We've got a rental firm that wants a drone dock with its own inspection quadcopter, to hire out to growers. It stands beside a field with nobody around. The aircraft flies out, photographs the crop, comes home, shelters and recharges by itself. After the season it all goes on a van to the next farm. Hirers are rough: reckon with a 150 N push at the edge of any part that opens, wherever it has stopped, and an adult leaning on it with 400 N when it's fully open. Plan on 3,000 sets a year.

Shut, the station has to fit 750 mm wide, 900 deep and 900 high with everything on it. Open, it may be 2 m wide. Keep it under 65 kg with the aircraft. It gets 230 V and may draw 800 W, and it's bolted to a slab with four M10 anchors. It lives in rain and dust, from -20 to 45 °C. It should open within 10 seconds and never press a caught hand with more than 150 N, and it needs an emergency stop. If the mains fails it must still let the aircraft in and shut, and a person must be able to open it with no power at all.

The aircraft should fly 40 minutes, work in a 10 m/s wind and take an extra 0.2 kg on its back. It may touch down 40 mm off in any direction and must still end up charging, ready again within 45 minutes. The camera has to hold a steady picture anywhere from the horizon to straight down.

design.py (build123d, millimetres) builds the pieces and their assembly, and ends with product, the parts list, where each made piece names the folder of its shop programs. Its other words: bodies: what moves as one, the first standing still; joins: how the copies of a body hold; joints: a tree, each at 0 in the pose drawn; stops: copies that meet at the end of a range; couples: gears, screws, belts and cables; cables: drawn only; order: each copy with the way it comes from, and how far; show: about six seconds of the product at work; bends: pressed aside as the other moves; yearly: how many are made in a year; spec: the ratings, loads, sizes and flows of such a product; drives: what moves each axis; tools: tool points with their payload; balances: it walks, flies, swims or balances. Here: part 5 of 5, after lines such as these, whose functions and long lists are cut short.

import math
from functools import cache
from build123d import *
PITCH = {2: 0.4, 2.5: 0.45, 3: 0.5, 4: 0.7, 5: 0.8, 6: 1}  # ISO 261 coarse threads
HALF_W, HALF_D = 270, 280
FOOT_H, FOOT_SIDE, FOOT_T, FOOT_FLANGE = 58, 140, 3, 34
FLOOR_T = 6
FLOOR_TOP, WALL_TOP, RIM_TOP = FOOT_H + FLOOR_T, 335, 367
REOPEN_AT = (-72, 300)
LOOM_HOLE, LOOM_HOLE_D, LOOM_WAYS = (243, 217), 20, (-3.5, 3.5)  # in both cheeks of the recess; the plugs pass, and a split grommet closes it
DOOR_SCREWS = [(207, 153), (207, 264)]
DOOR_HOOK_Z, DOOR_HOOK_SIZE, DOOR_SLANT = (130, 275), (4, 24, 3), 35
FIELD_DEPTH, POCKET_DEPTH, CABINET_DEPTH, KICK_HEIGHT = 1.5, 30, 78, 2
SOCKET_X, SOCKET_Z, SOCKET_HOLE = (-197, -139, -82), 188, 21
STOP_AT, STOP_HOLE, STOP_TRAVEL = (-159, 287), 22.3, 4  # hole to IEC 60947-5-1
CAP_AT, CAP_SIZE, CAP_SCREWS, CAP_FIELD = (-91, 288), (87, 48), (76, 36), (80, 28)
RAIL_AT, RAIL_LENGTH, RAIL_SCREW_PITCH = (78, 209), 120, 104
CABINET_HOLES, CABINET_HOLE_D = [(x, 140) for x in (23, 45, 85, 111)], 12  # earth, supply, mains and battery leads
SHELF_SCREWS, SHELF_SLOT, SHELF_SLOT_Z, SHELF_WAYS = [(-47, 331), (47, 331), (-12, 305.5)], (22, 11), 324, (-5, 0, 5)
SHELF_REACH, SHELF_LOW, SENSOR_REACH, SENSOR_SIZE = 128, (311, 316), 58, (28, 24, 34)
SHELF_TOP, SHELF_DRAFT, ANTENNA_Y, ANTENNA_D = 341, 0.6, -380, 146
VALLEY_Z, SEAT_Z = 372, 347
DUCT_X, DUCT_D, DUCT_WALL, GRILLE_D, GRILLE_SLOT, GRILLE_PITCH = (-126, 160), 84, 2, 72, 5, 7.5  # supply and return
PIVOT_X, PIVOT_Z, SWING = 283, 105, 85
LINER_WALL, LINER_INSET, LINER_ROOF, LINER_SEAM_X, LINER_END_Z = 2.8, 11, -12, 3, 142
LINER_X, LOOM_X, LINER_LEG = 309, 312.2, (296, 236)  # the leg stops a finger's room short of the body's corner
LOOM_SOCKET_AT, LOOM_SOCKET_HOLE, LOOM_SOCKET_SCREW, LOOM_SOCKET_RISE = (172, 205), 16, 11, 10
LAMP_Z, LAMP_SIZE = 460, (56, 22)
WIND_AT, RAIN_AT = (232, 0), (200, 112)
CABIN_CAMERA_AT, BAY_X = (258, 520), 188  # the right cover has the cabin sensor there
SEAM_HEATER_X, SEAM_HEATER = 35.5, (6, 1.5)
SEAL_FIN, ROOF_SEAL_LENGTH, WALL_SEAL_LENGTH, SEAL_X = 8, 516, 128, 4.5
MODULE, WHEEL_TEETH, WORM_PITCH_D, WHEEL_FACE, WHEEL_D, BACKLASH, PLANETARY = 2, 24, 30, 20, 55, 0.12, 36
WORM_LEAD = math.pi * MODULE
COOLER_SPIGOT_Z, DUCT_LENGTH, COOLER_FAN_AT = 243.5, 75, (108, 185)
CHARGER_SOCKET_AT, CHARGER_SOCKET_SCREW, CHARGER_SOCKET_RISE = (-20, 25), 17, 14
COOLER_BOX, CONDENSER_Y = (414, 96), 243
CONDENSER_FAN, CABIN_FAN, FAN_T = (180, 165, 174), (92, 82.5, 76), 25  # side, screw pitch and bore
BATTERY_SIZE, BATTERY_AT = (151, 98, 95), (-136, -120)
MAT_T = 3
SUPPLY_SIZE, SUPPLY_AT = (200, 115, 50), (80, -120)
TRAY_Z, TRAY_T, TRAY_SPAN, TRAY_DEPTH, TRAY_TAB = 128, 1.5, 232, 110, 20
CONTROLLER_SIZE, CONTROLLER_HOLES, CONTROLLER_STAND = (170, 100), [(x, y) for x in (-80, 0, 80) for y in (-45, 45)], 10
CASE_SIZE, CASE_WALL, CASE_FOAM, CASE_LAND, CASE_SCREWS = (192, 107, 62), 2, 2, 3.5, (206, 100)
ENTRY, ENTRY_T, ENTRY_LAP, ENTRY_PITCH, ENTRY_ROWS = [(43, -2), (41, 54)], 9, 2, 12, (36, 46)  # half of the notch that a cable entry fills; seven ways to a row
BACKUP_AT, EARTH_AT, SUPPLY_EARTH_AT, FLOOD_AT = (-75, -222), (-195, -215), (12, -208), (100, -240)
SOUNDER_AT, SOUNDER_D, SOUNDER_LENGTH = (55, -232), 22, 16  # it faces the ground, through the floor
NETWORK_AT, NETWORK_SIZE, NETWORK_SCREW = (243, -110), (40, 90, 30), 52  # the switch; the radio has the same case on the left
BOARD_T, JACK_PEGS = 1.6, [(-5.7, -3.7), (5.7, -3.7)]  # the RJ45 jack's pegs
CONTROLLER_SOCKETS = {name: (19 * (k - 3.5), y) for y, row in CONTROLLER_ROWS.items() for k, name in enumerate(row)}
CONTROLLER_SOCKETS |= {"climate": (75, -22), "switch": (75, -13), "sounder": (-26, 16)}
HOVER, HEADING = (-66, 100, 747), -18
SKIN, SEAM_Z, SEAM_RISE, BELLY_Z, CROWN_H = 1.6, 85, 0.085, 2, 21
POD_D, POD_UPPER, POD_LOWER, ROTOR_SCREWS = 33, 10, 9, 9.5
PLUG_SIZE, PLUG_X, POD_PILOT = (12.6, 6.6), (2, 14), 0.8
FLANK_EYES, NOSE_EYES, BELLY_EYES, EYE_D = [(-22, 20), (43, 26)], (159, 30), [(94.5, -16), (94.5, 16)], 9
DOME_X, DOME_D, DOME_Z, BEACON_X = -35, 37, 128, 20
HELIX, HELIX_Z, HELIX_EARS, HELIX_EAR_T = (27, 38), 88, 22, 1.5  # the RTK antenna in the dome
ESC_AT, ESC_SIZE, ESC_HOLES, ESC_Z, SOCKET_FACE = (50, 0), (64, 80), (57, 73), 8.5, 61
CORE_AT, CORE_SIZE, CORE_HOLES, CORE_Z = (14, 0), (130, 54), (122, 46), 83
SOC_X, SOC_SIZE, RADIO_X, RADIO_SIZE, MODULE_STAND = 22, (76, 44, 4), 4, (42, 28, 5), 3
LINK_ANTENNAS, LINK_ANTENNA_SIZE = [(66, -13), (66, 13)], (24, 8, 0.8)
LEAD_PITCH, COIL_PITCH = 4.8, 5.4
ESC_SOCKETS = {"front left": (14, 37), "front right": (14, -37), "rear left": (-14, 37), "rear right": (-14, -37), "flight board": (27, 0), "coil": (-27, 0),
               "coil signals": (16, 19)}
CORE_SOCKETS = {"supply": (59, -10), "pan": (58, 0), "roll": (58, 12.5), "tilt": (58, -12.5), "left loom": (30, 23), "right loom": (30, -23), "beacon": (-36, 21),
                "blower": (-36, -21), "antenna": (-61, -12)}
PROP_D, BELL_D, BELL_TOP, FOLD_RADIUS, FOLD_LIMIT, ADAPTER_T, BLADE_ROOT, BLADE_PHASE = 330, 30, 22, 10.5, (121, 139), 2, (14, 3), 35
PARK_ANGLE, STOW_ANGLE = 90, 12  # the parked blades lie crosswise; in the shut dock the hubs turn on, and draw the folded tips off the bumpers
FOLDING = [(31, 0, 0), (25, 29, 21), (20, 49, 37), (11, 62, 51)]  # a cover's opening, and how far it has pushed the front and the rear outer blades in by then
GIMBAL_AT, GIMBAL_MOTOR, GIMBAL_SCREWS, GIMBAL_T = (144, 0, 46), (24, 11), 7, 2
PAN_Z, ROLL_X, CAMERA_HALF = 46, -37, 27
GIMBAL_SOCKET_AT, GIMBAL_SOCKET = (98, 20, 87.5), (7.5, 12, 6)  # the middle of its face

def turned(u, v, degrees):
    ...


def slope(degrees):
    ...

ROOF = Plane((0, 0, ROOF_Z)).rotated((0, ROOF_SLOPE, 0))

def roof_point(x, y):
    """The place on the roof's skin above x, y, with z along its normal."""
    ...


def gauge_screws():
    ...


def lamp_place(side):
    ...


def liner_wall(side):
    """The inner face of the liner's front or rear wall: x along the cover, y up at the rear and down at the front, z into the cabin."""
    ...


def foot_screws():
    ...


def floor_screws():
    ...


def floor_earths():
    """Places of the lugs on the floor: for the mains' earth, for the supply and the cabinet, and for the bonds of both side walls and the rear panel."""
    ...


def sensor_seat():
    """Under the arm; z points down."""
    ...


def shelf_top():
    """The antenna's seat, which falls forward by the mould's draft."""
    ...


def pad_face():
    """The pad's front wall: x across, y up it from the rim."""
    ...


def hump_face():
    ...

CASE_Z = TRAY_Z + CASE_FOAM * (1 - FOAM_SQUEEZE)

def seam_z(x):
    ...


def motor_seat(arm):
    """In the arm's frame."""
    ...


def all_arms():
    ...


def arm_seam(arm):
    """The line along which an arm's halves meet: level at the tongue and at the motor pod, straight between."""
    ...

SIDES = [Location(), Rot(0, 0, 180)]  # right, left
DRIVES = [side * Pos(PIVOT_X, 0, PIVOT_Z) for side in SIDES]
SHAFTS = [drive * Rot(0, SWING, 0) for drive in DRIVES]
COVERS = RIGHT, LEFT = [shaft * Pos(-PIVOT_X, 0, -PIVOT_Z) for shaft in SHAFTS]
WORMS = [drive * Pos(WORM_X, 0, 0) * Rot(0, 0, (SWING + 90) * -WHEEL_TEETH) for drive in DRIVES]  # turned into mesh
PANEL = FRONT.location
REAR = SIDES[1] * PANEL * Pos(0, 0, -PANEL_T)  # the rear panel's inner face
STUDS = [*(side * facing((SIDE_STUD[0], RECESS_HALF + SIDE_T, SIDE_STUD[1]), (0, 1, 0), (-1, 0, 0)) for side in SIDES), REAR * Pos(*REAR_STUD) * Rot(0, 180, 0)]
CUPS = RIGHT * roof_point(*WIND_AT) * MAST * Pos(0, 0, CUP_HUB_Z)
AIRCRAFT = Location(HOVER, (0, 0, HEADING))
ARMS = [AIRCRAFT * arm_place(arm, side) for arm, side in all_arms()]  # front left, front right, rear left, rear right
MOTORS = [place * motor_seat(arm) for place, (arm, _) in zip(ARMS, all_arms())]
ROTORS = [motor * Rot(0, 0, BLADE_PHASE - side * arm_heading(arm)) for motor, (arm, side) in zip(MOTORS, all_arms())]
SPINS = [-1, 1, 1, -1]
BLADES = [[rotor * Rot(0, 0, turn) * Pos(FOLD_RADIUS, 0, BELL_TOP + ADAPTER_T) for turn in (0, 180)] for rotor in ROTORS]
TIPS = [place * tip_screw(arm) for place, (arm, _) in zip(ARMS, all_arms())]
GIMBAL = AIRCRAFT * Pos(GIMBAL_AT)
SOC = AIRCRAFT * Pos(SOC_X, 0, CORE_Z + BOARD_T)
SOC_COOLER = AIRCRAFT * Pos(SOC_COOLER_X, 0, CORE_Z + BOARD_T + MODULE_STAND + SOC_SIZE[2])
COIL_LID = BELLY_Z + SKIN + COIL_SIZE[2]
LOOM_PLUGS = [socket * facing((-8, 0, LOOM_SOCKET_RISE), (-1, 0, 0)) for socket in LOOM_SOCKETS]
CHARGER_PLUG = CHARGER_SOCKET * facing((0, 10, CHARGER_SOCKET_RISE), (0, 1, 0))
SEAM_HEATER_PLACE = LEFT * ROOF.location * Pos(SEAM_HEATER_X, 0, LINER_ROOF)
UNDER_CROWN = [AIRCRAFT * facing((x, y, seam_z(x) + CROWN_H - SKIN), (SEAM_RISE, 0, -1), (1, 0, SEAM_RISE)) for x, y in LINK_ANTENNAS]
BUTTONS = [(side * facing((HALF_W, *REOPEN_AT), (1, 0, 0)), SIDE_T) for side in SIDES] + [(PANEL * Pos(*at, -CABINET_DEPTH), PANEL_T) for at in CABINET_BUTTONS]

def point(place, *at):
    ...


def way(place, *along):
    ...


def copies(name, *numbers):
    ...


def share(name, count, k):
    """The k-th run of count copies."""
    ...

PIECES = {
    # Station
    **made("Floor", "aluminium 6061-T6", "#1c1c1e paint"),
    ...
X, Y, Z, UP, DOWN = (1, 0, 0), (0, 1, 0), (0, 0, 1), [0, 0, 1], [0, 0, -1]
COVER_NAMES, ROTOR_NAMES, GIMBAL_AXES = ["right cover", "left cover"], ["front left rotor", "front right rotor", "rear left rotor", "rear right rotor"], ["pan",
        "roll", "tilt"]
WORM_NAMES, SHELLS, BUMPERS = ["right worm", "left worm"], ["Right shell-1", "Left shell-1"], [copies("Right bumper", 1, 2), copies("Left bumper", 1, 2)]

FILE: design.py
BLADE_COPIES = [share("Anticlockwise blade" if spin > 0 else "Clockwise blade", 2, SPINS[:k].count(spin)) for k, spin in enumerate(SPINS)]
FOLDS = [(f"{name} blade {j + 1}", name, BLADE_COPIES[k][j], BLADES[k][j]) for k, name in enumerate(ROTOR_NAMES) for j in (0, 1)]
ARM_HALVES = [[f"{end} arm {half}-{n}" for half in ("top", "bottom")] for end in ("Front", "Rear") for n in (1, 2)]
DOOR_LOCKS, UNSCREWED = ["lower door screw", "upper door screw"], 12 * 360
RAIL_DEVICES = ["Earth terminal-1", "Surge protector-1", "Mains breaker-1", "Battery switch-1"]
DOOR_WAY = PANEL * Rot(0, DOOR_SLANT, 0)
LANDING = Vector(0, 0, SEAT_Z) - Vector(HOVER)


def shares(k, *counts):
    """The k-th run of each (name, count)."""
    return [copy for name, count in counts for copy in share(name, count, k)]


BODIES = {
    "station": [], "stop button": ["Stop button-1"], "wind cups": ["Wind cups-1"], "door": ["Cabinet door-1", "Door gasket-1"],
    **{name: [f"Door screw-{k + 1}"] for k, name in enumerate(DOOR_LOCKS)},
    **{name: [SHELLS[k], *BUMPERS[k], *shares(k, ("Worm wheel", 1), ("Cover shaft", 1), ("Wheel key", 2), ("Wheel bearing inner", 2), ("End bearing inner", 2),
                                              ("Encoder ring", 1), ("End shim", 2), ("Cover arm", 2), ("End washer", 2),
                                              ("End screw", 2), ("Cover liner", 1), ("Liner screw", 6), ("Shell screw", 12), ("Roof gasket", 1), ("Seam gasket", 1),
                                              ("Sill gasket", 2), ("Status lamp", 2), ("Bumper screw", 6), ("Bumper nut", 6), ("Hinge lip", 1),
                                              ("Loom socket", 1), ("Loom socket screw", 2), ("Loom plug", 1))] for k, name in enumerate(COVER_NAMES)},
    **{name: shares(k, ("Worm", 1), ("Worm bearing inner", 2), ("Gearmotor shaft", 1)) for k, name in enumerate(WORM_NAMES)},
    "aircraft": [half for pair in ARM_HALVES for half in pair] + shares(
        0, ("Hull", 1), ("Top shell", 1), ("Glide", 4), ("Arm screw", 4), ("Root screw", 4), ("Charging coil", 1), ("Speed controller", 1), ("Battery socket", 1), ("Board screw", 8),
        ("Flight battery", 1), ("Flight board", 1), ("Processor", 1), ("Heat sink", 1), ("Blower", 1), ("Coil sink", 1), ("Link radio", 1), ("Link antenna", 2), ("Arm plug", 4),
        ("Aircraft antenna", 1), ("Beacon", 1), ("Vision camera", 8), ("Pod screw", 4), ("Arm lamp", 4), ("Rotor stator", 4), ("Stator screw", 16),
        ("Damping plate", 1), ("Damper", 4), ("Damper sleeve", 4), ("Damper washer", 4), ("Damper screw", 4), ("Gimbal stator", 1), ("Gimbal stator screw", 3),
        ("Gimbal carrier", 1), ("Carrier screw", 4), ("Gimbal socket", 1), ("Gimbal plug", 1), ("Helix screw", 3), ("Flank seal", 2), ("Tail seal", 1), ("Pack gasket", 1),
        ("Vent filter", 2)),
    **{name: shares(k, ("Rotor bell", 1), ("Blade adapter", 1), ("Adapter screw", 2), ("Blade spring", 2), ("Blade washer", 2), ("Blade screw", 2))
       for k, name in enumerate(ROTOR_NAMES)},
    **{name: [copy] for name, _, copy, _ in FOLDS},
    **{name: shares(k, ("Gimbal rotor", 1), ("Gimbal rotor screw", 3)) + shares(k + 1, ("Gimbal stator", 1), ("Gimbal stator screw", 3)) * (k < 2)
       for k, name in enumerate(GIMBAL_AXES)},
}
BODIES["right cover"] += shares(0, ("Wind gauge", 1), ("Rain gauge", 1), ("Rain plate", 1), ("Gauge screw", 8), ("Cabin sensor", 1))
BODIES["left cover"] += shares(0, ("Roof seal", 1), ("Wall seal", 2), ("Cabin camera", 1), ("Seam heater", 1))
BODIES["aircraft"] += ["Cable bush-1"]
BODIES["pan"] += ["Pan arm-1", *copies("Cable bush", 2, 4)]
BODIES["roll"] += ["Roll yoke-1", "Tilt pin-1", "Tilt bearing inner-1", *copies("Cable bush", 3, 5)]
BODIES["tilt"] += shares(0, ("Camera shell", 2), ("Camera screw", 2), ("Camera module", 1), ("Tilt bearing outer", 1))


def joined(how, host, *guests):
    return [[guest, host, how] for guest in guests]


JOINS = joined("glue", "Floor-1", "Flood sensor-1", "Battery mat-1") + joined("glue", "Service cap-1", "Cellular modem-1", "Cap gasket-1") + joined("glue",
        "Antenna shelf-1", "Air sensor-1") + joined("glue", "Rim-1", *share("Side seal", 4, 0))
JOINS += joined("glue", "Landing pad-1", *shares(0, ("Pad seal", 2), ("Seam wedge", 2), ("Hump window", 2))) + joined("glue", "Cover liner-2",
        *shares(0, ("Roof seal", 1), ("Wall seal", 2), ("Cabin camera", 1), ("Seam heater", 1))) + joined("glue", "Cover liner-1", "Cabin sensor-1")
JOINS += joined("press", "Front panel-1", *share("Door insert", 2, 0)) + joined("press", "Board tray-1",
        *share("Standoff", len(CONTROLLER_HOLES), 0)) + joined("snap", "Mounting rail-1", *RAIL_DEVICES) + joined("snap", "Hull-1", "Flight battery-1")
JOINS += joined("glue", "Hull-1", "Charging coil-1", *share("Vision camera", 6, 0)) + joined("glue", "Top shell-1", "Beacon-1",
        *share("Vision camera", 2, 3)) + joined("solder", "Speed controller-1", "Battery socket-1")
JOINS += joined("solder", "Flight board-1", "Processor-1", "Link radio-1") + joined("glue", "Camera shell-2", "Tilt bearing outer-1")
JOINS += joined("glue", "Processor-1", "Heat sink-1", "Blower-1") + joined("glue", "Charging coil-1", "Coil sink-1")
JOINS += joined("glue", "Hull-1", *share("Glide", 4, 0)) + joined("glue", "Flight battery-1", "Pack gasket-1") + joined("snap", "Gimbal socket-1", "Gimbal plug-1")
JOINS += joined("glue", "Top shell-1", *shares(0, ("Link antenna", 2), ("Flank seal", 2), ("Tail seal", 1), ("Vent filter", 2), ("Gimbal socket", 1)))
JOINS += joined("glue", "Floor-1", *share("Edge gasket", 2, 0)) + joined("glue", "Rim-1", *share("Edge gasket", 2, 1)) + joined("glue", "Board tray-1", "Case gasket-1")
JOINS += joined("clamp", "Drain hose-1", "Drain clamp-1") + [[f"Duct clamp-{n}", f"Air duct-{n}", "clamp"] for n in (1, 2)]
JOINS += joined("glue", "Floor-1", *share("Hinge cover", 4, 0)) + joined("press", "Floor-1", *share("Block dowel", 4, 0))
JOINS += joined("glue", "Rear panel-1", "Fan shroud-1", "Filter mat-1") + joined("glue", "Landing pad-1", "Drain hose-1", *share("Air duct", 2, 0))
JOINS += [[f"Cable bush-{k + 1}", host, "press"] for k, host in enumerate(["Damping plate-1", "Pan arm-1", "Roll yoke-1", "Pan arm-1", "Roll yoke-1"])]
JOINS += [[f"Damper-{n}", f"Damper sleeve-{n}", "press"] for n in (1, 2, 3, 4)]
JOINS += [join for k, (top, bottom) in enumerate(ARM_HALVES) for join in joined("glue", bottom, top, f"Arm lamp-{k + 1}", f"Arm plug-{k + 1}")]
JOINS += joined("glue", "Cabinet door-1", "Door gasket-1") + [[f"Earth stud-{k + 1}", host, "press"] for k, host in enumerate(["Side wall-1", "Side wall-2", "Rear panel-1"])]
for k, shell in enumerate(SHELLS):
    n = k + 1
    JOINS += joined("press", f"Side wall-{n}", *share("Grommet", 2, k))
    JOINS += joined("glue", shell, *shares(k, ("Status lamp", 2), ("Roof gasket", 1), ("Hinge lip", 1)))
    JOINS += joined("glue", f"Cover liner-{n}", *shares(k, ("Roof gasket", 1), ("Seam gasket", 1), ("Sill gasket", 2)))
    JOINS += joined("press", f"Gear housing-{n}", f"Wheel bearing outer-{2 * n - 1}", f"Shaft seal-{2 * n - 1}")
    JOINS += joined("press", f"Gearbox lid-{n}", f"Wheel bearing outer-{2 * n}", f"Shaft seal-{2 * n}")
    # The worm's outer rings slide home under the shims and the gearmotor's spigot, and set in retaining compound.
    JOINS += joined("glue", f"Gear housing-{n}", *share("Worm bearing outer", 2, k))
    # On the cover's h6 shaft the inner rings are a push fit, set with retaining compound
    JOINS += joined("press", f"Worm-{n}", *share("Worm bearing inner", 2, k)) + joined("press", f"Cover shaft-{n}",
            *shares(k, ("Wheel bearing inner", 2), ("End bearing inner", 2))) + joined("glue", f"Cover shaft-{n}", f"Encoder ring-{n}")
    JOINS += joined("press", f"Left hand block-{n}", f"End bearing outer-{2 * n - 1}") + joined("press", f"Right hand block-{n}", f"End bearing outer-{2 * n}")


def rotors_at(turns, back=0):
    """After whole turns, each pair of blades lies crosswise, where the motor's index sensor parks it."""
    return {name: spin * (360 * turns - back) + PARK_ANGLE - BLADE_PHASE for name, spin in zip(ROTOR_NAMES, SPINS)}


def folded(front, rear):
    """The four outer blades."""
    return {FOLDS[2 * k + k % 2][0]: -spin * (front, rear)[k // 2] for k, spin in enumerate(SPINS)}


PARKED = {"flight.turn": -HEADING, "flight.slide": -LANDING.length, **rotors_at(0, STOW_ANGLE), **folded(*FOLDING[-1][1:])}


def hinge(name, on, place, axis, **more):
    return {"name": name, "type": "hinge", "on": on, "moves": name, "at": point(place), "axis": way(place, *axis), **more}


JOINTS = [
    *[hinge(name, "station", drive, Y, range=[-SWING, 0], after=PARKED) for name, drive in zip(COVER_NAMES, DRIVES)],
    *[hinge(name, "station", place, Z) for name, place in zip(WORM_NAMES, WORMS)],
    hinge("wind cups", "right cover", CUPS, Z),
    {"name": "stop button", "type": "slide", "on": "station", "moves": "stop button", "at": point(PANEL, *STOP_AT, 0), "axis": list(Y), "range": [0, STOP_TRAVEL],
     "holds_by": ["Stop guard-1", "Stop button-1"]},
    *[{"name": name, "type": "screw", "on": "station", "moves": name, "at": point(PANEL, *at, 0), "axis": way(PANEL, *Z), "pitch": PITCH[4], "range": [0, UNSCREWED],
       "comes_out": True} for name, at in zip(DOOR_LOCKS, DOOR_SCREWS)],
    {"name": "door", "type": "slide", "on": "station", "moves": "door", "at": point(PANEL, *RAIL_AT, 0), "axis": way(DOOR_WAY, *Z), "range": [0, 130],
     "comes_out": True, "after": dict.fromkeys(DOOR_LOCKS, UNSCREWED)},
    # The aircraft flies freely; this is the last stretch of its landing, from the hovering place down to the seat, where its weight holds it
    {"name": "flight", "type": "turn-slide", "on": "station", "moves": "aircraft", "at": list(HOVER), "axis": list(-LANDING.normalized()), "about": UP,
     "range": {"slide": [-LANDING.length, 0], "turn": [0, -HEADING]},
     "loose": True, "holds_by": "load", "after": {"flight.turn": -HEADING}},
    *[hinge(name, "aircraft", place, Z) for name, place in zip(ROTOR_NAMES, ROTORS)],
    # A wave spring's 8 N hold each blade with 17 N mm, where a wind of 12 m/s turns it with 5.5; spinning throws it out with over 2000.
    # The motors hold the parked rotors, and the closing covers' edges and bumpers push the outer blades in.
    *[hinge(name, rotor, place, Z, range=sorted(SPINS[k // 2] * limit for limit in (-FOLD_LIMIT[0], FOLD_LIMIT[1])), holds_by=[f"Blade spring-{k + 1}", copy])
      for k, (name, rotor, copy, place) in enumerate(FOLDS)],
    hinge("pan", "aircraft", GIMBAL, Z, range=[-60, 60]), hinge("roll", "pan", GIMBAL, X, range=[-50, 50]), hinge("tilt", "roll", GIMBAL, Y, range=[-90, 90]),
]


def put(names, place=None, along=Z, travel=40, **more):
    """A step of the assembly; the pieces come from along, in the frame of place."""
    names = [names] if isinstance(names, str) else names
    return {"put": names, "from": way(place or Location(), *along), "travel": travel, **more}


def group(name, first, *steps):
    return {"group": name, "steps": [{"put": [first]}, *steps]}


def minus(along):
    return tuple(-v for v in along)


def rings(name, n):
    return [f"{name} bearing {ring}-{n}" for ring in ("inner", "outer")]


def drive_steps(k):
    n, drive, shaft, ends = k + 1, DRIVES[k], SHAFTS[k], ((2 * k + 1, minus(Y), "Left hand block"), (2 * k + 2, Y, "Right hand block"))
    yield group(f"worm {n}", f"Worm-{n}", put(rings("Worm", 2 * n)))
    yield group(f"shaft {n}", f"Cover shaft-{n}", put(f"Wheel key-{2 * n - 1}", shaft), put(f"Wheel key-{2 * n}", shaft, DOWN), put(f"Worm wheel-{n}", drive, Y, 250))
    yield group(f"lid {n}", f"Gearbox lid-{n}", put(rings("Wheel", 2 * n), drive, minus(Y)))
    yield from (group(f"block {m}", f"{block}-{n}", put(rings("End", m), drive, out)) for m, out, block in ends)
    # The seals' seats stay empty until shaft and lid are home: through them a tube bears on each wheel bearing's inner ring, so that no force passes its balls.
    # The seals then slide on greased, over a fitting sleeve on the shaft's squares, and are pressed in flush.
    yield group(
        f"drive {n}", f"Gear housing-{n}", put(rings("Wheel", 2 * n - 1), drive, Y, 50), put(rings("Worm", 2 * n - 1), travel=90),
        put(f"@shaft {n}", drive, Y, 280), put(f"@lid {n}", drive, Y, 230), put(f"Lid screw-{n}", drive, Y),
        *(put(f"Shaft seal-{m}", drive, out, 220) for m, out, _ in ends), put(f"@worm {n}", travel=110, lead=WORM_LEAD, at=point(WORMS[k])),
        put([f"Encoder head-{n}", f"Encoder ring-{n}"], drive, Y, 220), put(share("Encoder screw", 2, k), drive, Y),
        put(f"Worm shim-{n}"), put([f"Gearmotor-{n}", f"Gearmotor shaft-{n}"]), put(share("Gearmotor screw", 4, k), travel=100),
        *(step for m, out, _ in ends for step in (put(f"@block {m}", drive, out, 70), put(f"End shim-{m}", drive, out), put(f"Cover arm-{m}", drive, out),
                                                    put(f"End washer-{m}", drive, out), put(f"End screw-{m}", drive, out))))
    yield from (put(f"@drive {n}", travel=300), put(share("Drive screw", 8, k), travel=280))


def stud_steps(k):
    stud, n = STUDS[k], len(floor_earths()) + k + 1
    return [put(f"Earth stud-{k + 1}", stud, DOWN, 20), put(f"Earth washer-{n}", stud), put(f"Earth lug-{n}", stud), put(f"Earth nut-{k + 1}", stud)]


def wall_steps(k):
    n, side = k + 1, SIDES[k]
    return [group(f"wall {n}", f"Side wall-{n}", *stud_steps(k), put(f"Grommet-{2 * n - 1}", side, minus(Y), 20), put(f"Grommet-{2 * n}", side, Y, 20),
                  put(f"Cover button-{n}", side, X), put(f"Button nut-{n}", side, minus(X))), put(f"@wall {n}", travel=290),
                  put(share("Side screw", 8, k), side, X), put([f"Motor hood-{n}", f"Recess lintel-{n}"], side, X, 80),
                  put(share("Hood screw", 4, k), side, X, 80), put(share("Hinge cover", 2, k), travel=280)]


def cover_steps(k):
    n, cover = k + 1, COVERS[k]
    walls = [(j, cover * liner_wall(side).location) for j, side in enumerate((-1, 1))]
    gauges = [put(["Wind gauge-1", "Wind cups-1"], cover * roof_point(*WIND_AT)), put(["Rain gauge-1", "Rain plate-1"], cover * roof_point(*RAIN_AT)),
              *(put(f"Gauge screw-{j + 1}", cover * place, DOWN) for j, place in enumerate(gauge_screws()))]
    seals = [put("Roof seal-1", cover, minus(X), 60), *(put(f"Wall seal-{j + 1}", wall, DOWN) for j, wall in walls), put("Cabin camera-1", cover, minus(X), 240),
             put("Seam heater-1", SEAM_HEATER_PLACE)]
    gaskets = [put(f"Seam gasket-{n}", cover, minus(X)), *(put(f"Sill gasket-{2 * k + j + 1}", wall) for j, wall in walls)]
    loom = [put(f"Loom socket-{n}", cover, minus(X), 340), put(share("Loom socket screw", 2, k), cover, X), *[put("Cabin sensor-1", cover, minus(X), 240)] * (1 - k)]
    yield group(f"liner {n}", f"Cover liner-{n}", *gaskets, *loom,
                *(step for j, wall in walls for step in (put(BUMPERS[k][j], wall), put(share("Bumper screw", 3, 2 * k + j), wall),
                        put(share("Bumper nut", 3, 2 * k + j), wall, DOWN))), *seals * k, put(f"Roof gasket-{n}", cover * ROOF.location))
    yield group(f"cover {n}", SHELLS[k], *(put(f"Status lamp-{2 * k + j + 1}", cover * lamp_place(side)) for j, side in enumerate((-1, 1))), *gauges * (1 - k),
                put(f"Hinge lip-{n}", cover, minus(X), 100), put(f"@liner {n}", cover, minus(X), 380), put(share("Liner screw", 6, k), cover, minus(X), 360))
    yield from (put(f"@cover {n}", cover, Z, 260), put(share("Shell screw", 12, k), cover, minus(X), 380),
                {"put": [f"Loom plug-{n}"], "path": [[15 * v for v in way(LOOM_PLUGS[k], *Z)], [0, 0, 400]]})


def arm_steps(k):
    n, (top, bottom), arm, motor = k + 1, ARM_HALVES[k], ARMS[k], MOTORS[k]
    return group(f"arm {n}", top, put([f"Rotor stator-{n}", f"Rotor bell-{n}"], motor), put(share("Stator screw", 4, k), motor, DOWN), put(f"Arm plug-{n}", arm, DOWN), put(bottom, arm, DOWN),
                 put([f"Pod screw-{n}", f"Arm lamp-{n}"], arm, DOWN),
                 put(f"Blade adapter-{n}", motor), put(share("Adapter screw", 2, k), motor), put(BLADE_COPIES[k], motor), put(share("Blade spring", 2, k), motor),
                 put(share("Blade washer", 2, k), motor), put(share("Blade screw", 2, k), motor))


def gimbal_motor(n):
    return [f"Gimbal stator-{n}", f"Gimbal rotor-{n}"]


ORDER = [
    # Frame and drives
    {"put": ["Floor-1"]},
    put(share("Foot", 4, 0), None, DOWN, 70),
    put(share("Foot screw", len(foot_screws()), 0), None, DOWN, 70),
    put(share("Corner post", 4, 0) + share("Block dowel", 4, 0)),
    put(share("Edge gasket", 2, 0)),
    put(share("Post screw", 4, 0) + ["Sounder-1"], None, DOWN, 90),
    put("Sounder nut-1", travel=280),
    *drive_steps(0),
    *drive_steps(1),
    # Cooling, supply and controller
    group("cooler", "Cooling unit-1", put("Condenser fan-1", None, Y), put(share("Fan screw", 2, 0), None, Y), put("Cabin fan-1"), put(share("Fan screw", 2, 1), travel=60),
          put("Charger socket-1"), put(share("Charger socket screw", 2, 0))),
    put("@cooler", travel=290),
    put(share("Cooler screw", 4, 0), travel=280),
    put(["Battery mat-1", "Power supply-1", "Backup module-1", "Network switch-1", "Ground radio-1", *share("Earth washer", len(floor_earths()), 0), "Flood sensor-1"], travel=280),
    put("Backup battery-1", travel=280),
    put("Battery strap-1", travel=280),
    group("tray", "Board tray-1", put(share("Standoff", len(CONTROLLER_HOLES), 0), None, DOWN, 80), put("Dock controller-1"),
          put(share("Controller screw", len(CONTROLLER_HOLES), 0)), put("Case gasket-1")),
    put("@tray", travel=280),
    put(share("Earth lug", len(floor_earths()), 0) + share("Floor screw", len(floor_screws()), 0), travel=280),
    put(share("Earth screw", len(floor_earths()), 0), travel=280),
    # Walls and panels
    *wall_steps(0),
    *wall_steps(1),
    group("cap", "Service cap-1", put(["Cellular modem-1", "Cap gasket-1"], PANEL, DOWN)),
    group("door", "Cabinet door-1", put("Door gasket-1", PANEL, DOWN)),
    group("shelf", "Antenna shelf-1", put("Air sensor-1", PANEL * sensor_seat()), put("Station antenna-1", PANEL * shelf_top()),
          put(share("Antenna screw", 4, 0), PANEL * shelf_top(), DOWN, 70)),
    group("front", "Front panel-1", put([*share("Door insert", 2, 0), "Mains inlet-1", *share("Network socket", 2, 0)], PANEL, Z, 60),
          put(share("Socket nut", 3, 0), PANEL, DOWN, 60), put(["Stop guard-1", "Stop button-1"], PANEL), put("Stop contacts-1", PANEL, DOWN, 90),
          put(share("Cabinet grommet", 4, 0) + share("Cover button", 2, 1), PANEL, Z, 110), put(share("Button nut", 2, 1), PANEL, DOWN),
          put("Mounting rail-1", PANEL, Z, 90), put(share("Rail screw", 2, 0), PANEL, Z, 100),
          *(put(device, PANEL, Z, 90) for device in RAIL_DEVICES), put("@door", DOOR_WAY), put("@cap", PANEL),
          put(share("Door screw", 2, 0) + share("Cap screw", 4, 0), PANEL), put("@shelf", PANEL), put(share("Shelf screw", 3, 0), PANEL, DOWN, 100),
          put("Shelf grommet-1", PANEL, DOWN, 90)),
    put("@front", PANEL, Z, 100),
    put(share("Panel screw", 6, 0), PANEL),
    put(["Mains plug-1", *share("Network plug", 2, 0)], PANEL, Z, 50),
    # The case goes on when all the leads are plugged into the controller
    put(share("Cable entry", 2, 0), travel=220),
    put("Controller case-1", travel=220),
    put(share("Case screw", 4, 0), travel=220),
    # Rim and landing pad
    group("rim", "Rim-1", put(share("Edge gasket", 2, 1), None, DOWN)),
    put("@rim"),
    put(share("Rim washer", 4, 0)),
    put(share("Post screw", 4, 1), travel=60),
    *(put(share("Side seal", 2, k), side, X) for k, side in enumerate(SIDES)),
    group("pad", "Landing pad-1", put("Charger-1", None, DOWN), put([*share("Charger screw", 4, 0), *share("Air duct", 2, 0), "Drain hose-1"], None, DOWN, 50),
          put(share("Duct clamp", 2, 0), None, DOWN), put("Drain clamp-1", None, DOWN, 100),
          *(step for k, side in enumerate(SIDES) for step in (put(f"Pad seal-{k + 1}", side * pad_face()), put(f"Seam wedge-{k + 1}", side * pad_face()),
                  put(f"Hump window-{k + 1}", side * hump_face())))),
    put("@pad", travel=130),
    put(share("Pad screw", 4, 0), travel=130),
    # Through the open rear the ducts' clamps are tightened, the drain is tried and the charger is plugged in
    put("Charger plug-1", None, Y, 260),
    group("rear", "Rear panel-1", *stud_steps(2), put(["Fan shroud-1", "Filter mat-1"], REAR, DOWN)),
    put("@rear", None, Y),
    put(share("Rear screw", 6, 0), None, Y),
    # Covers, which go on open
    *cover_steps(0),
    *cover_steps(1),
    # Aircraft
    *(arm_steps(k) for k in range(4)),
    group("power board", "Speed controller-1", put("Battery socket-1")),
    group("core", "Flight board-1", put("Processor-1"), put("Link radio-1", None, DOWN), put("Heat sink-1"), put("Blower-1")),
    group("receiver", "Charging coil-1", put("Coil sink-1")),
    group("top", "Top shell-1", put(["Beacon-1", *share("Vision camera", 2, 3)]),
          put(shares(0, ("Link antenna", 2), ("Aircraft antenna", 1), ("Gimbal socket", 1), ("Flank seal", 2), ("Tail seal", 1)), None, DOWN, 50),
          put(shares(0, ("Helix screw", 3), ("Vent filter", 2)), None, DOWN), put("@core", None, DOWN, 50), put(share("Board screw", 4, 1), None, DOWN)),
    # The gimbal is built on the bench, along its leads: they start on the camera, are threaded through each motor as it goes on, and get their plug last
    group("camera", "Camera shell-1", put(gimbal_motor(3), AIRCRAFT, minus(Y)), put(share("Gimbal rotor screw", 3, 2), AIRCRAFT, Y),
          put("Camera module-1", AIRCRAFT, Y, 50), put("Camera shell-2", AIRCRAFT, Y), put("Camera screw-1", AIRCRAFT, minus(Y)), put("Camera screw-2", AIRCRAFT, Y),
          put(rings("Tilt", 1), AIRCRAFT, Y)),
    group("mount", "Damping plate-1", put(share("Damper", 4, 0), None, DOWN), put(share("Damper sleeve", 4, 0)), put(gimbal_motor(1), None, DOWN),
          put([*share("Gimbal stator screw", 3, 0), "Cable bush-1"]), put("Gimbal carrier-1", None, DOWN), put(share("Damper washer", 4, 0)), put(share("Damper screw", 4, 0))),
    group("gimbal", "Pan arm-1", put("@mount"), put([*share("Gimbal rotor screw", 3, 0), "Cable bush-4"], None, DOWN, 70), put(gimbal_motor(2), AIRCRAFT, X, 70),
          put([*share("Gimbal stator screw", 3, 1), "Cable bush-2"], AIRCRAFT, minus(X)), put("Roll yoke-1", AIRCRAFT, X, 80),
          put([*share("Gimbal rotor screw", 3, 1), "Cable bush-5"], AIRCRAFT, X, 80), put("@camera", AIRCRAFT, X, 70),
          put([*share("Gimbal stator screw", 3, 2), "Cable bush-3"], AIRCRAFT, minus(Y)), put("Tilt pin-1", AIRCRAFT, Y)),
    group("pack", "Flight battery-1", put("Pack gasket-1", AIRCRAFT, X, 150)),
    group("aircraft", "Hull-1", put(share("Glide", 4, 0), None, DOWN), put("@receiver", travel=100), put("@power board", travel=100), put(share("Board screw", 4, 0), travel=100),
          put(share("Vision camera", 2, 0), AIRCRAFT, minus(Y)), put(share("Vision camera", 2, 1), AIRCRAFT, Y), put(share("Vision camera", 2, 2), None, DOWN),
          *(step for n in (1, 2, 3, 4) for step in (put(f"@arm {n}"), put(f"Arm screw-{n}", None, DOWN, 110))),
          put("@top", travel=200), put(share("Root screw", 4, 0), None, DOWN, 110),
          {"put": ["@gimbal"], "path": [[0, 0, -23], way(AIRCRAFT, 90, 0, 0)]}, put(share("Carrier screw", 4, 0), None, DOWN, 110),
          {"put": ["Gimbal plug-1"], "path": [way(AIRCRAFT, 10, 0, 0), [0, 0, -7], way(AIRCRAFT, 80, 0, 0)]}, put("@pack", AIRCRAFT, minus(X), 150)),
    put("@aircraft"),
]



def on(body, place, *corners):
    return [(body, (place * Pos(*corner)).position) for corner in corners]


def fixed(*corners):
    return on("station", Location(), *corners)


def lead(d, corners, finish="black rubber"):
    """A cable in straight runs between its corners, bent at each by a radius of 3.2 diameters or more."""
    runs = [b - a for (_, a), (_, b) in zip(corners, corners[1:])]
    through = [[corners[0][0], list(corners[0][1]), list(runs[0].normalized())]]
    for (body, at), before, after in zip(corners[1:], runs, runs[1:]):
        reach = max(3.2 * d * slope(before.get_angle(after) / 2), 0.8 * d)
        through += [[body, list(at + run.normalized() * sign * reach), list(run.normalized())] for run, sign in ((before, -1), (after, 1))]
    return {"d": d, "finish": finish, "through": through + [[corners[-1][0], list(corners[-1][1]), list(runs[-1].normalized())]]}


def from_controller(socket, out, way, upper, *corners, shift=0):
    """From a socket through a way of a cable entry, counted from the front, and on to x = out. A corner that is one number lies at that height, straight above or below."""
    x, y = SUPPLY_AT[0] + CONTROLLER_SOCKETS[socket][0] + shift, SUPPLY_AT[1] + CONTROLLER_SOCKETS[socket][1]
    lane, z = SUPPLY_AT[1] + (way - 3) * ENTRY_PITCH, CASE_Z + ENTRY_ROWS[upper]
    inside = [(x, y, z), (SUPPLY_AT[0] + math.copysign(CASE_SIZE[0] / 2 - 20, out - SUPPLY_AT[0]), lane, z)] if abs(lane - y) > 3 else [(x, lane, z)]
    return fixed((x, y, TRAY_Z - TRAY_T + CONTROLLER_STAND + BOARD_T), *inside, (out, lane, z), *((out, lane, c) if isinstance(c, (int, float)) else c for c in corners))


def site_cable(x, z, d, under):
    """From its plug over the panel's foot, and back beneath the floor."""
    low, front = FOOT_H - d / 2 - 0.3, -HALF_D - KICK_HEIGHT - d / 2 - 1
    return lead(d, fixed((x, -271, z), (x, -271, z - 9), (x + 7, front, 102), ((x + under) / 2 - 8, front, 70), (under - 14, front - 1, low - 2), (under, -250, low),
                         (under, 120, low)))


def power_cables():
    earth, supply, mains, battery = (x for x, _ in CABINET_HOLES)
    inlet, green, red, lug_top = SOCKET_X[0], "#8fb02a plastic", "#c0281e plastic", FLOOR_TOP + 2
    # Line and neutral go to the breaker, from its top to the surge protector, and through that to the power supply.
    yield lead(5, fixed((inlet, -228, SOCKET_Z), (inlet, -187, SOCKET_Z), (-30, -187, SOCKET_Z), (15, -187, 166), (mains, -181, 140), (mains, -226, 140), (mains, -226, 168)))
    for y, start, end, colour in ((-226, mains - 11, supply + 9, "#7a4a21 plastic"), (-238, mains + 5, supply - 9, "#2a5db0 plastic")):
        yield lead(2.5, fixed((start, y, 250), (start, y, 260), (end, y, 260), (end, y, 250)), colour)
    yield lead(5, fixed((supply, -226, 168), (supply, -226, 140), (supply, -181, 140), (supply, -194, 90), (supply, -177.5, 85)))
    # Earth: inlet to floor; floor to the supply's case, to the rail's terminal and the surge protector, and to each metal wall
    yield lead(2.5, fixed((inlet, -228, SOCKET_Z - 6), (inlet, -212, SOCKET_Z - 6), (EARTH_AT[0], -231, 100), (EARTH_AT[0], -231, lug_top)), green)
    x, y = SUPPLY_EARTH_AT[0], SUPPLY_EARTH_AT[1] + 16
    yield lead(2.5, fixed((x - 1.5, y, lug_top), (x - 1.5, y, 100), (x - 1.5, -177.5, 100)), green)
    yield lead(2.5, fixed((x + 1.5, y, lug_top), (x + 1.5, y, 80), (earth, -187, 140), (earth, -226, 140), (earth, -226, 168)), green)
    yield lead(2.5, fixed((earth, -244, 168), (earth, -244, 156), (supply - 4, -244, 156), (supply - 4, -244, 168)), green)
    for stud, lug in zip(STUDS, floor_earths()[2:]):
        yield lead(2.5, on("station", stud, (0, -16, 2), (0, -16, 14)) + on("station", lug, (0, -16, 14), (0, -16, 2)), green)
    pole, module = FLOOR_TOP + MAT_T + BATTERY_SIZE[2] + 6, FLOOR_TOP + 30
    yield lead(3, fixed((-77.5, -148, pole), (-77.5, -148, 178), (-40, -176, 178), (battery - 2, -186, 178), (battery - 2, -186, 140), (battery - 2, -220, 140),
                        (battery - 2, -220, 168)), red)
    yield lead(3, fixed((battery + 2, -232, 168), (battery + 2, -232, 140), (battery + 2, -181, 140), (battery + 2, -181, 118), (-10, -181, 118), (-35, -210, 118),
                        (-35, -210, module)), red)
    yield lead(3, fixed((-77.5, -92, pole), (-77.5, -92, 178), (-54, -110, 178), (-54, -150, 130), (-50, -212, 112), (-50, -212, module)))
    yield lead(5, fixed((-5, -177.5, 80), (-5, -222, 80), (-25, -222, 80)))
    yield lead(5, from_controller("supply", -48, 0, 0, (-65, -225, 140), (-65, -225, module)))
    yield lead(2.5, from_controller("climate", -48, 2, 0, (-46, -190, 135), (-85, -225, 120), (-85, -225, module)))
    yield lead(5, fixed((20, -62.5, 90), (20, -COOLER_BOX[1] / 2, 90)))
    yield lead(2.5, from_controller("climate", 196, 3, 1, 205, (185, -70, 205), (185, -COOLER_BOX[1] / 2, 205), shift=3))
    # Supply and commands meet in the charger's socket; the charger's own lead hangs in a loop toward the rear panel.
    (x, y), z = CHARGER_SOCKET_AT, COOLER_SPIGOT_Z + CHARGER_SOCKET_RISE
    yield lead(5, fixed((42, -62.5, 90), (42, -53, 105), (42, -53, z), (x + 5, -20, z), (x + 5, y - 10, z)))
    yield lead(2.5, from_controller("climate", -48, 4, 0, z, (x - 5, -30, z), (x - 5, y - 10, z), shift=-3))
    yield lead(6, fixed((x, 37, SEAT_Z - 21), (x, 130, SEAT_Z - 21), (x, 130, z)) + on("station", CHARGER_PLUG, (0, 0, 55)))


def up_to_antenna(x):
    return [(x, -200, SHELF_SLOT_Z), (x, ANTENNA_Y, SHELF_SLOT_Z), (x, ANTENNA_Y, SHELF_TOP - 1)]


def network_cables():
    (x, y), top = NETWORK_AT, FLOOR_TOP + NETWORK_SIZE[2]
    port = lambda u, v, z: [(x + u, y + v, z), (x + u, y + v, top)]
    for socket, z, u in zip(SOCKET_X[1:], (232, 224), (9, -9)):
        yield lead(4, fixed((socket, -228, SOCKET_Z), (socket, -208, SOCKET_Z), (socket, -192, z), (205, -192, z), *port(u, -40, z)))
    yield lead(4, from_controller("network", x - 9, 3, 0, top))
    yield lead(2.5, from_controller("switch", x + 9, 2, 0, top))
    yield lead(4, fixed((-x, 125, top), (-x, 125, 270), (-212.5, 70, 270), (-212.5, -61, 270), (200, -61, 270), *port(-9, 20, 270)))
    # The pairs of the covers' network cameras leave their looms at the controller's plugs.
    for name, way in zip(COVER_NAMES, (5, 4)):
        yield lead(2.5, from_controller(name, x + 9, way, 0, top, shift=3.5))
    yield lead(2.5, fixed((-x, 100, top), (-x, 100, 282), (-212.5, 60, 282), (-212.5, -100, 282), *up_to_antenna(SHELF_WAYS[0])))
    yield lead(3, from_controller("antenna", -36, 1, 1, 300, *up_to_antenna(SHELF_WAYS[1])))
    yield lead(3, from_controller("modem", -48, 1, 0, 240, (-60, -200, CAP_AT[1]), (CAP_AT[0], -230, CAP_AT[1]), (CAP_AT[0], -264.5, CAP_AT[1])))

def station_cables():
    (inner, outer), hole_z, way, sensor_y = (LOOM_HOLE[0] + u for u in LOOM_WAYS), LOOM_HOLE[1], SHELF_WAYS[2], -HALF_D - SENSOR_REACH
    yield from (site_cable(x, z, d, under) for x, z, d, under in zip(SOCKET_X, (136, 148, 148), (6, 5, 5), (-116, -88, -44)))
    yield lead(3, from_controller("stop", -36, 0, 1, 215, (-100, -190, STOP_AT[1]), (STOP_AT[0], -205, STOP_AT[1]), (STOP_AT[0], -233.5, STOP_AT[1])))
    yield lead(2, from_controller("air sensor", -36, 2, 1, 312, (way, -190, SHELF_SLOT_Z), (way, sensor_y, SHELF_SLOT_Z), (way, sensor_y, SHELF_LOW[0] + 5.2)))
    yield lead(2, from_controller("flood sensor", 208, 0, 0, (208, -190, 150), (208, -190, 69), (FLOOD_AT[0], -215, 69), (FLOOD_AT[0], FLOOD_AT[1] + 8, 69)))
    top = FLOOR_TOP - FLOOR_T + SOUNDER_LENGTH
    yield lead(2, from_controller("sounder", 202, 0, 1, (202, -185, 160), (202, -185, top + 8), (SOUNDER_AT[0], -200, top + 8), (*SOUNDER_AT, top + 8), (*SOUNDER_AT, top)))
    runs = [(4.5, 196, 2, 1, REOPEN_AT[1]), (-4.5, -36, 4, 1, 296, (-212, -62, 296), (-212, 60, REOPEN_AT[1])), (1.5, 208, 1, 0, 250), (-1.5, 196, 1, 1, 275)]
    for (place, _), (shift, *run) in zip(BUTTONS, runs):
        yield lead(2, from_controller("buttons", *run, shift=shift) + on("station", place, (0, 0, -34), (0, 0, -20)))
    yield lead(2.5, from_controller("cabin fan", -48, 5, 0, 256, (-60, 0, 256), (DUCT_X[0] + CABIN_FAN[0] / 2, 0, 256)))
    yield lead(2.5, from_controller("condenser fan", 196, 4, 1, 290, (100, -70, 300), (100, 255, 300), (100, 255, COOLER_FAN_AT[1] + CONDENSER_FAN[0] / 2)))
    # Each recess takes its motor's cable through one cheek, and the encoder's cable and the cover's loom through the other.
    motor = lambda side: on("station", side, (outer, -84, hole_z), (outer, -25, hole_z))
    encoder = lambda side: on("station", side, (inner, 66, hole_z), (inner, 33, hole_z), (245, 33, 165), (267, 27, 141.5))
    yield lead(5, from_controller("right motor", outer, 6, 0) + motor(SIDES[0]))
    yield lead(5, from_controller("left motor", -48, 6, 0, (-52, -57, 190), (-212.5, -57, 190), (-212.5, 90, 190)) + motor(SIDES[1]))
    yield lead(3, from_controller("right encoder", 196, 6, 1, 228, (212.5, -58, 228), (212.5, 66, hole_z)) + encoder(SIDES[0]))
    yield lead(3, from_controller("left encoder", -36, 6, 1, hole_z) + encoder(SIDES[1]))
    runs = [(196, 5, 1, 238, (212.5, -58, 238), (212.5, 84, 230)), (-36, 5, 1, 238)]
    for name, side, cover, plug, run in zip(COVER_NAMES, SIDES, COVERS, LOOM_PLUGS, runs):
        # The loom lies along the shaft and twists with it; its plug is screwed on by hand in the open cover.
        yield lead(4, from_controller(name, *run) + on("station", side, (outer, 84, hole_z), (outer, 29, hole_z), (262, 36, 175), (279, 40, 131), (279, 62, 131))
                   + on(name, cover, (279, 140, 131)) + on(name, plug, (0, 0, 66), (0, 0, 42)))


def cover_cables():
    """From its socket each loom climbs between the shell and the liner, and branches there."""
    (socket_y, socket_z), (y, z) = LOOM_SOCKET_AT, CABIN_CAMERA_AT
    fork = (LOOM_X, socket_y, LAMP_Z)
    to_roof = lambda name, cover, x, y: on(name, cover, fork, (LOOM_X, y, LAMP_Z + 15), (x + 8, y + 12, 520)) + on(name, cover * ROOF.location, (x, y + 4, -2))
    for name, cover in zip(COVER_NAMES, COVERS):
        yield lead(4, on(name, cover, (LOOM_X, socket_y, socket_z + LOOM_SOCKET_HOLE / 2 - 0.1), fork))
        for side in (-1, 1):
            yield lead(2, on(name, cover, fork, (LOOM_X, side * 235, LAMP_Z)) + on(name, cover * lamp_place(side), (0, 0, -22), (0, 0, -7)))
        yield lead(2.5, on(name, cover, fork, (LOOM_X, 100, LAMP_Z + 20), (LOOM_X, -240, LAMP_Z + 20), (240, -y, z), (BAY_X - LINER_WALL, -y, z)))
    for at, across in ((WIND_AT, 232), (RAIN_AT, 236)):
        yield lead(2.5, to_roof("right cover", RIGHT, at[0], across) + on("right cover", RIGHT * roof_point(*at), (0, 0, -26), (0, 0, 0)))
    end, middle = ROOF_SEAL_LENGTH / 2, SEAM_HEATER[1] / 2
    yield lead(1.5, to_roof("left cover", LEFT, WIND_AT[0], 232) + on("left cover", SEAM_HEATER_PLACE, (30, end + 10, 2), (0, end + 10, middle), (0, end, middle)))


def aircraft_cables():
    air = lambda *corners, place=AIRCRAFT: on("aircraft", place, *corners)
    esc = lambda name, z: air(*((ESC_AT[0] + ESC_SOCKETS[name][0], ESC_SOCKETS[name][1], height) for height in (ESC_Z + BOARD_T, z)))
    core = lambda name, z, shift=0: air(*((CORE_AT[0] + CORE_SOCKETS[name][0] + shift, CORE_SOCKETS[name][1], height) for height in (CORE_Z + BOARD_T * (z > CORE_Z), z)))
    soc = lambda *corners: air(*((x, y, MODULE_STAND + SOC_SIZE[2] / 2 + z) for x, y, z in corners), place=SOC)
    (front, edge), (outside, inside) = (size / 2 for size in SOC_SIZE[:2]), PLUG_X
    # Both boards get their leads on the bench; each arm plugs in at its root. From there the motor's lead also holds the index sensor's cores.
    for k, (arm, side) in enumerate(all_arms()):
        (x0, _), (x1, z1), (reach, _, top), name, y = *arm_seam(arm), motor_seat(arm).position, ROTOR_NAMES[k][:-6], 4.6 * side
        along = lambda y: air((inside, y, 0), (x0 + 2, y, 0), (x1 - 25, y / 2, z1 * (1 - 25 / (x1 - x0))), place=ARMS[k])
        rise = esc(name, 70) + air((-22, side * 31, 70)) * (k > 1)
        yield lead(2.6, rise + air((-8, y, 0), (outside, y, 0), place=ARMS[k]))
        yield lead(2.6, along(y) + air((reach - 9.5, 0, top - 8.5), (reach - 9.5, 0, top - 0.8), place=ARMS[k]))
        loom = core("left loom" if side > 0 else "right loom", 76, 3 - 6 * (k > 1)) + air((-30, side * 24, 76)) * (k > 1)
        yield lead(1, loom + air((-4, -y, 0), (outside, -y, 0), place=ARMS[k]))
        yield lead(1, along(-y) + air((-8, -5.5 * side, -2), (3, -6.5 * side, 0), (9.5, 0, 0), (9.5, 0, 5 - POD_LOWER), place=TIPS[k]))
    yield lead(3, esc("flight board", 50) + core("supply", 65)[::-1])
    for side, finish in ((-1, "#c0281e plastic"), (1, "black rubber")):
        yield lead(1.8, air((3, side * 10, COIL_LID), (3, side * 10, 16.5), (23, side * COIL_PITCH / 2, 16.5), (23, side * COIL_PITCH / 2, ESC_Z + BOARD_T)), finish)
    yield lead(1.4, air((3, 18, COIL_LID), (3, 18, 17.5)) + esc("coil signals", 17.5)[::-1])
    yield lead(1, core("blower", 95) + air((15, -21, 4), (15, -15, 4), place=SOC_COOLER))
    (x, y), behind = turned(HELIX[0] / 2, 0, 225), CORE_AT[0] - CORE_SIZE[0] / 2 - 5
    yield lead(1.1, air((DOME_X + x, y, HELIX_Z + 2.5), (behind, y - 2, HELIX_Z + 2.5), (behind, y - 2, CORE_Z - 4.5)) + core("antenna", CORE_Z - 4.5)[::-1])
    yield lead(1, core("beacon", 96) + air((-6, 19, 101), (BEACON_X - 12, 0, 102.5), (BEACON_X - 4, 0, seam_z(BEACON_X) + CROWN_H - 3.5)))
    for side, antenna in zip((-1, 1), UNDER_CROWN):
        end, low = RADIO_X + RADIO_SIZE[0] / 2, CORE_Z - MODULE_STAND - RADIO_SIZE[2] / 2
        yield lead(1.1, air((end, side * 8, low), (end + 6, side * 8, low + 2), (end + 6, side * 31, low + 2), (end + 6, side * 31, 98))
                   + air((-8, 0, 6), (-8, 0, LINK_ANTENNA_SIZE[2]), place=antenna))
        # Flat flexible leads from the vision cameras to the processor
        for x, z in FLANK_EYES:
            yield lead(0.4, soc((max(x - SOC_X, -30), side * edge, 0), (max(x - SOC_X, -30), side * 33, 0)) + air((x, side * 37, 66), (x, side * 37, z), (x, side * 39.8, z)))
        x, y = BELLY_EYES[1]
        yield lead(0.4, soc((front, side * 10, 1), (90 - SOC_X, side * 10, 1)) + air((90, side * y, 16), (x, side * y, 12), (x, side * y, BELLY_Z + 6)))
        yield lead(0.4, soc((front, side * 6, 1), (85 - SOC_X, side * 3, 2), (99 - SOC_X, side * 3, 2))
                   + air((99.5, side * 8, 98.5), (112, side * 26, 98.5), (NOSE_EYES[0], side * NOSE_EYES[1], 100.5), (NOSE_EYES[0], side * NOSE_EYES[1], 104.5)))
    back, out = ROLL_X - GIMBAL_MOTOR[1] - GIMBAL_T - 3.8, -CAMERA_HALF - GIMBAL_MOTOR[1] - GIMBAL_T - 3.8
    # The gimbal's socket is wired on the bench, with the boards.
    (face, socket_y, socket_z), (depth, width, _), rim = GIMBAL_SOCKET_AT, GIMBAL_SOCKET, GIMBAL_MOTOR[0] / 2
    starts = [core("tilt", 95), soc((front, 0, 0), (front + 5, 0, 0), (front + 5, 0, 8)), core("pan", 95), core("roll", 95)]
    for start, y in zip(starts, (-3, -1, 1, 3)):
        yield lead(1.1, start + air((82, socket_y + y, socket_z), (face - depth, socket_y + y, socket_z)))

    def from_plug(x, y, z):
        return air((face + x, socket_y - width / 2 + 0.5, socket_z), (face + x, y, socket_z), (face + x, y, GIMBAL_AT[2] + z))

    yield lead(1.1, from_plug(7.5, 4, PAN_Z + 8.5) + air((-rim, 0, PAN_Z + 8.5), place=GIMBAL))

    def through_pan(y):
        """Three leads run side by side through the hollow shafts: to the roll motor, to the tilt motor and to the camera."""
        return from_plug(4 + y, y, PAN_Z + 17) + air((0, y, PAN_Z + 17), place=GIMBAL) + on("pan", GIMBAL, (0, y, PAN_Z - 4.5), (-22, 13 + y, PAN_Z - 4), (back, 13 + y, 16))

    def through_roll(y):
        return through_pan(y) + on("pan", GIMBAL, (back, y, 0)) + on("roll", GIMBAL, (ROLL_X + 5.5, y, 0), (ROLL_X + 5.5, -26, 14 - y), (-17, out, 14 - y))

    yield lead(1.1, through_pan(1.2) + on("pan", GIMBAL, (back, rim + 6, 5), (back + 8.6, rim + 6, 0), (back + 8.6, rim, 0)))
    yield lead(1.1, through_roll(-1.2) + on("roll", GIMBAL, (-8, out, rim + 5), (0, out + 8.6, rim + 5), (0, out + 8.6, rim)))
    yield lead(1.2, through_roll(0) + on("roll", GIMBAL, (0, out, 0)) + on("tilt", GIMBAL, (0, -18, 0)))


# Rails and what they feed:
# 230 V, 3.5 A: mains inlet, 10 A breaker with residual current trip, surge protector, power supply. The earth core has its own screw on a bare seat of the floor;
#   the supply's case, the rail with the surge protector, and each metal wall are bonded to the floor.
# 24 V, 31 A from the power supply: cooling unit 12.5 A or its heater 8.3 A, charger 14 A, backup module 13 A at most. The charger is off while a cover moves,
#   and while it is on the controller takes 4.7 A at most. The controller commands cooling unit, charger and backup module, and reads the cabin sensor, over RS-485.
# 12 V, 12 Ah battery: through its 20 A breaker to the backup module, which holds the controller's 24 V up. On the battery the fans and heaters are shed
#   and the covers move one after the other: 144 W of the module's 200.
# 24 V, 13 A on the controller, fused at 15 A: two three-phase drivers with shunts for the cover motors (2.5 A each, limited at 4.1 A) behind a relay that the stop
#   button's contacts drop; both fans (1.3 A), the seam heater (1 A) and the status lamps' red and green on switched outputs; lamps, cameras, cabin sensor and heated
#   gauges (0.9 A) through the cover looms; the network switch (1 A with its PoE outlets); the converter (0.45 A).
# 5 V, 2 A from the controller's converter: modem, sounder (on a switched output), air and flood sensors; 3.3 V from it: Ethernet port, RTK receiver and its antenna, encoders, Hall sensors, buttons.
#   The buttons in the cabinet open and close the covers; those on the side walls stop a moving cover and send it back.
# Ethernet: the switch joins both front sockets, the controller, the covers' cameras and the ground radio, which sends commands and RTK corrections and receives the video.
# 22.2 V, 40 A from the flight battery's socket: four sensorless bridges on the speed controller, 9 A peak to each rotor motor; the charging coil feeds the battery there.
#   The pack's own switch makes all of it dead. Its button, or the coil's WAKE line when the dock pulses the charger, turns it on; the speed controller turns it off
#   over SMBus. While it only charges, it pulls its ON line low, which stops every converter. Its thermistor goes to the coil's charge controller, which charges between
#   5 and 45 C only, and has the pack's heater warm the cells below that; the dock reads both through the coil.
# Two feeds from the speed controller, fused at 3 A each, so that a fault in the payload leaves the aircraft flying:
#   5 V, 3 A on the flight board (0.95 A at 18 V): flight controller, processor with the eight vision cameras, link radio, blower, index sensors, and through transistors
#   the beacon and the arm lamps; 3.3 V from it: RTK receiver and its antenna, compass, angle sensors.
#   12 V, 2 A on the flight board (1.5 A at 18 V): three three-phase drivers for the gimbal motors (0.4 A each), and the camera, whose lead ends on the processor.
# Looms are tied to adhesive mounts on floor, walls and liners, which are not drawn
CABLES = [*power_cables(), *network_cables(), *station_cables(), *cover_cables(), *aircraft_cables()]

product = {
    "name": "Drone dock with inspection quadcopter", "yearly": 3000, "pieces": PIECES, "bodies": BODIES, "joins": JOINS, "joints": JOINTS, "order": ORDER,
    "cables": CABLES, "balances": True,
    "bends": [[seal, host] for k in (0, 1) for seals, host in ((share("Side seal", 2, k), f"Cover liner-{k + 1}"), (share("Sill gasket", 2, k), "Rim-1"))
              for seal in seals]
    + [[f"Sill gasket-{n}", f"Seam wedge-{wedge}"] for n, wedge in ((1, 1), (2, 2), (3, 2), (4, 1))] + [copies("Seam gasket", 1, 2), ["Door gasket-1", "Front panel-1"]],
    "couples": [{"follows": worm, "drive": cover, "ratio": -WHEEL_TEETH, "between": [f"Worm-{k + 1}", f"Worm wheel-{k + 1}"]}
                for k, (worm, cover) in enumerate(zip(WORM_NAMES, COVER_NAMES))],
    "stops": [{"joint": name, "at": 0, "between": [f"Cover arm-{2 * k + 2}", f"Right hand block-{k + 1}"]} for k, name in enumerate(COVER_NAMES)],
    # A cover's motor gives 0.12 N m at 2.5 A, 0.2 at its peak; the planetary stage passes 80 % of it and the self-locking worm 37 to 49 %.
    # Lifting an open cover takes 18 N m, and squeezing its seals as much. A moving cover beeps and flashes its lamps red. It runs the last 30 degrees
    # either way on 1.2 A (120 N at the rim; in closing, until the gap is under 4 mm), and goes back when it stalls or a side button is pressed.
    "drives": [*({"joint": name, "by": [f"Gearmotor-{k + 1}", f"Gearmotor shaft-{k + 1}"], "rated": 30, "peak": 50, "speed": 15} for k, name in enumerate(COVER_NAMES)),
               *({"joint": name, "by": [f"Rotor stator-{k + 1}", f"Rotor bell-{k + 1}"], "rated": 0.12, "peak": 0.25, "speed": 39000} for k, name in enumerate(ROTOR_NAMES)),
               *({"joint": name, "by": gimbal_motor(k + 1), "rated": 0.025, "peak": 0.05, "speed": 100} for k, name in enumerate(GIMBAL_AXES))],
    "tools": [{"on": "Top shell-1", "at": point(AIRCRAFT, BEACON_X + 30, 0, SEAM_Z + CROWN_H), "payload_kg": 0.2}],
    "show": [{"move": {**rotors_at(2), "pan": 40, "roll": 15, "tilt": 60, "wind cups": 360}, "seconds": 1.2},
             {"move": {**rotors_at(4), "pan": 0, "roll": 0, "tilt": 0, "flight.turn": -HEADING, "wind cups": 720}, "seconds": 0.8},
             {"move": {**rotors_at(7), "flight.slide": -LANDING.length, "wind cups": 1200}, "seconds": 1.5},
             *({"move": {**dict.fromkeys(COVER_NAMES, opening - SWING), **folded(front, rear)}, "seconds": 0.3 if front else 1.3} for opening, front, rear in FOLDING),
             {"move": dict.fromkeys(COVER_NAMES, -SWING), "seconds": 0.5},
             {"move": rotors_at(7, STOW_ANGLE), "seconds": 0.3}],
    # The cabin is sealed all round; the base is a gasketed, screened and drained room, with the controller in a case of its own: rainproof
    "spec": {"grams": 56980, "volts": 230, "watts": 800, "hot": {"Seam heater-1": 65, "Flight battery-1": 45},
             "loads": [{"joint": name, "newton_metres": 95} for name in COVER_NAMES]},
}
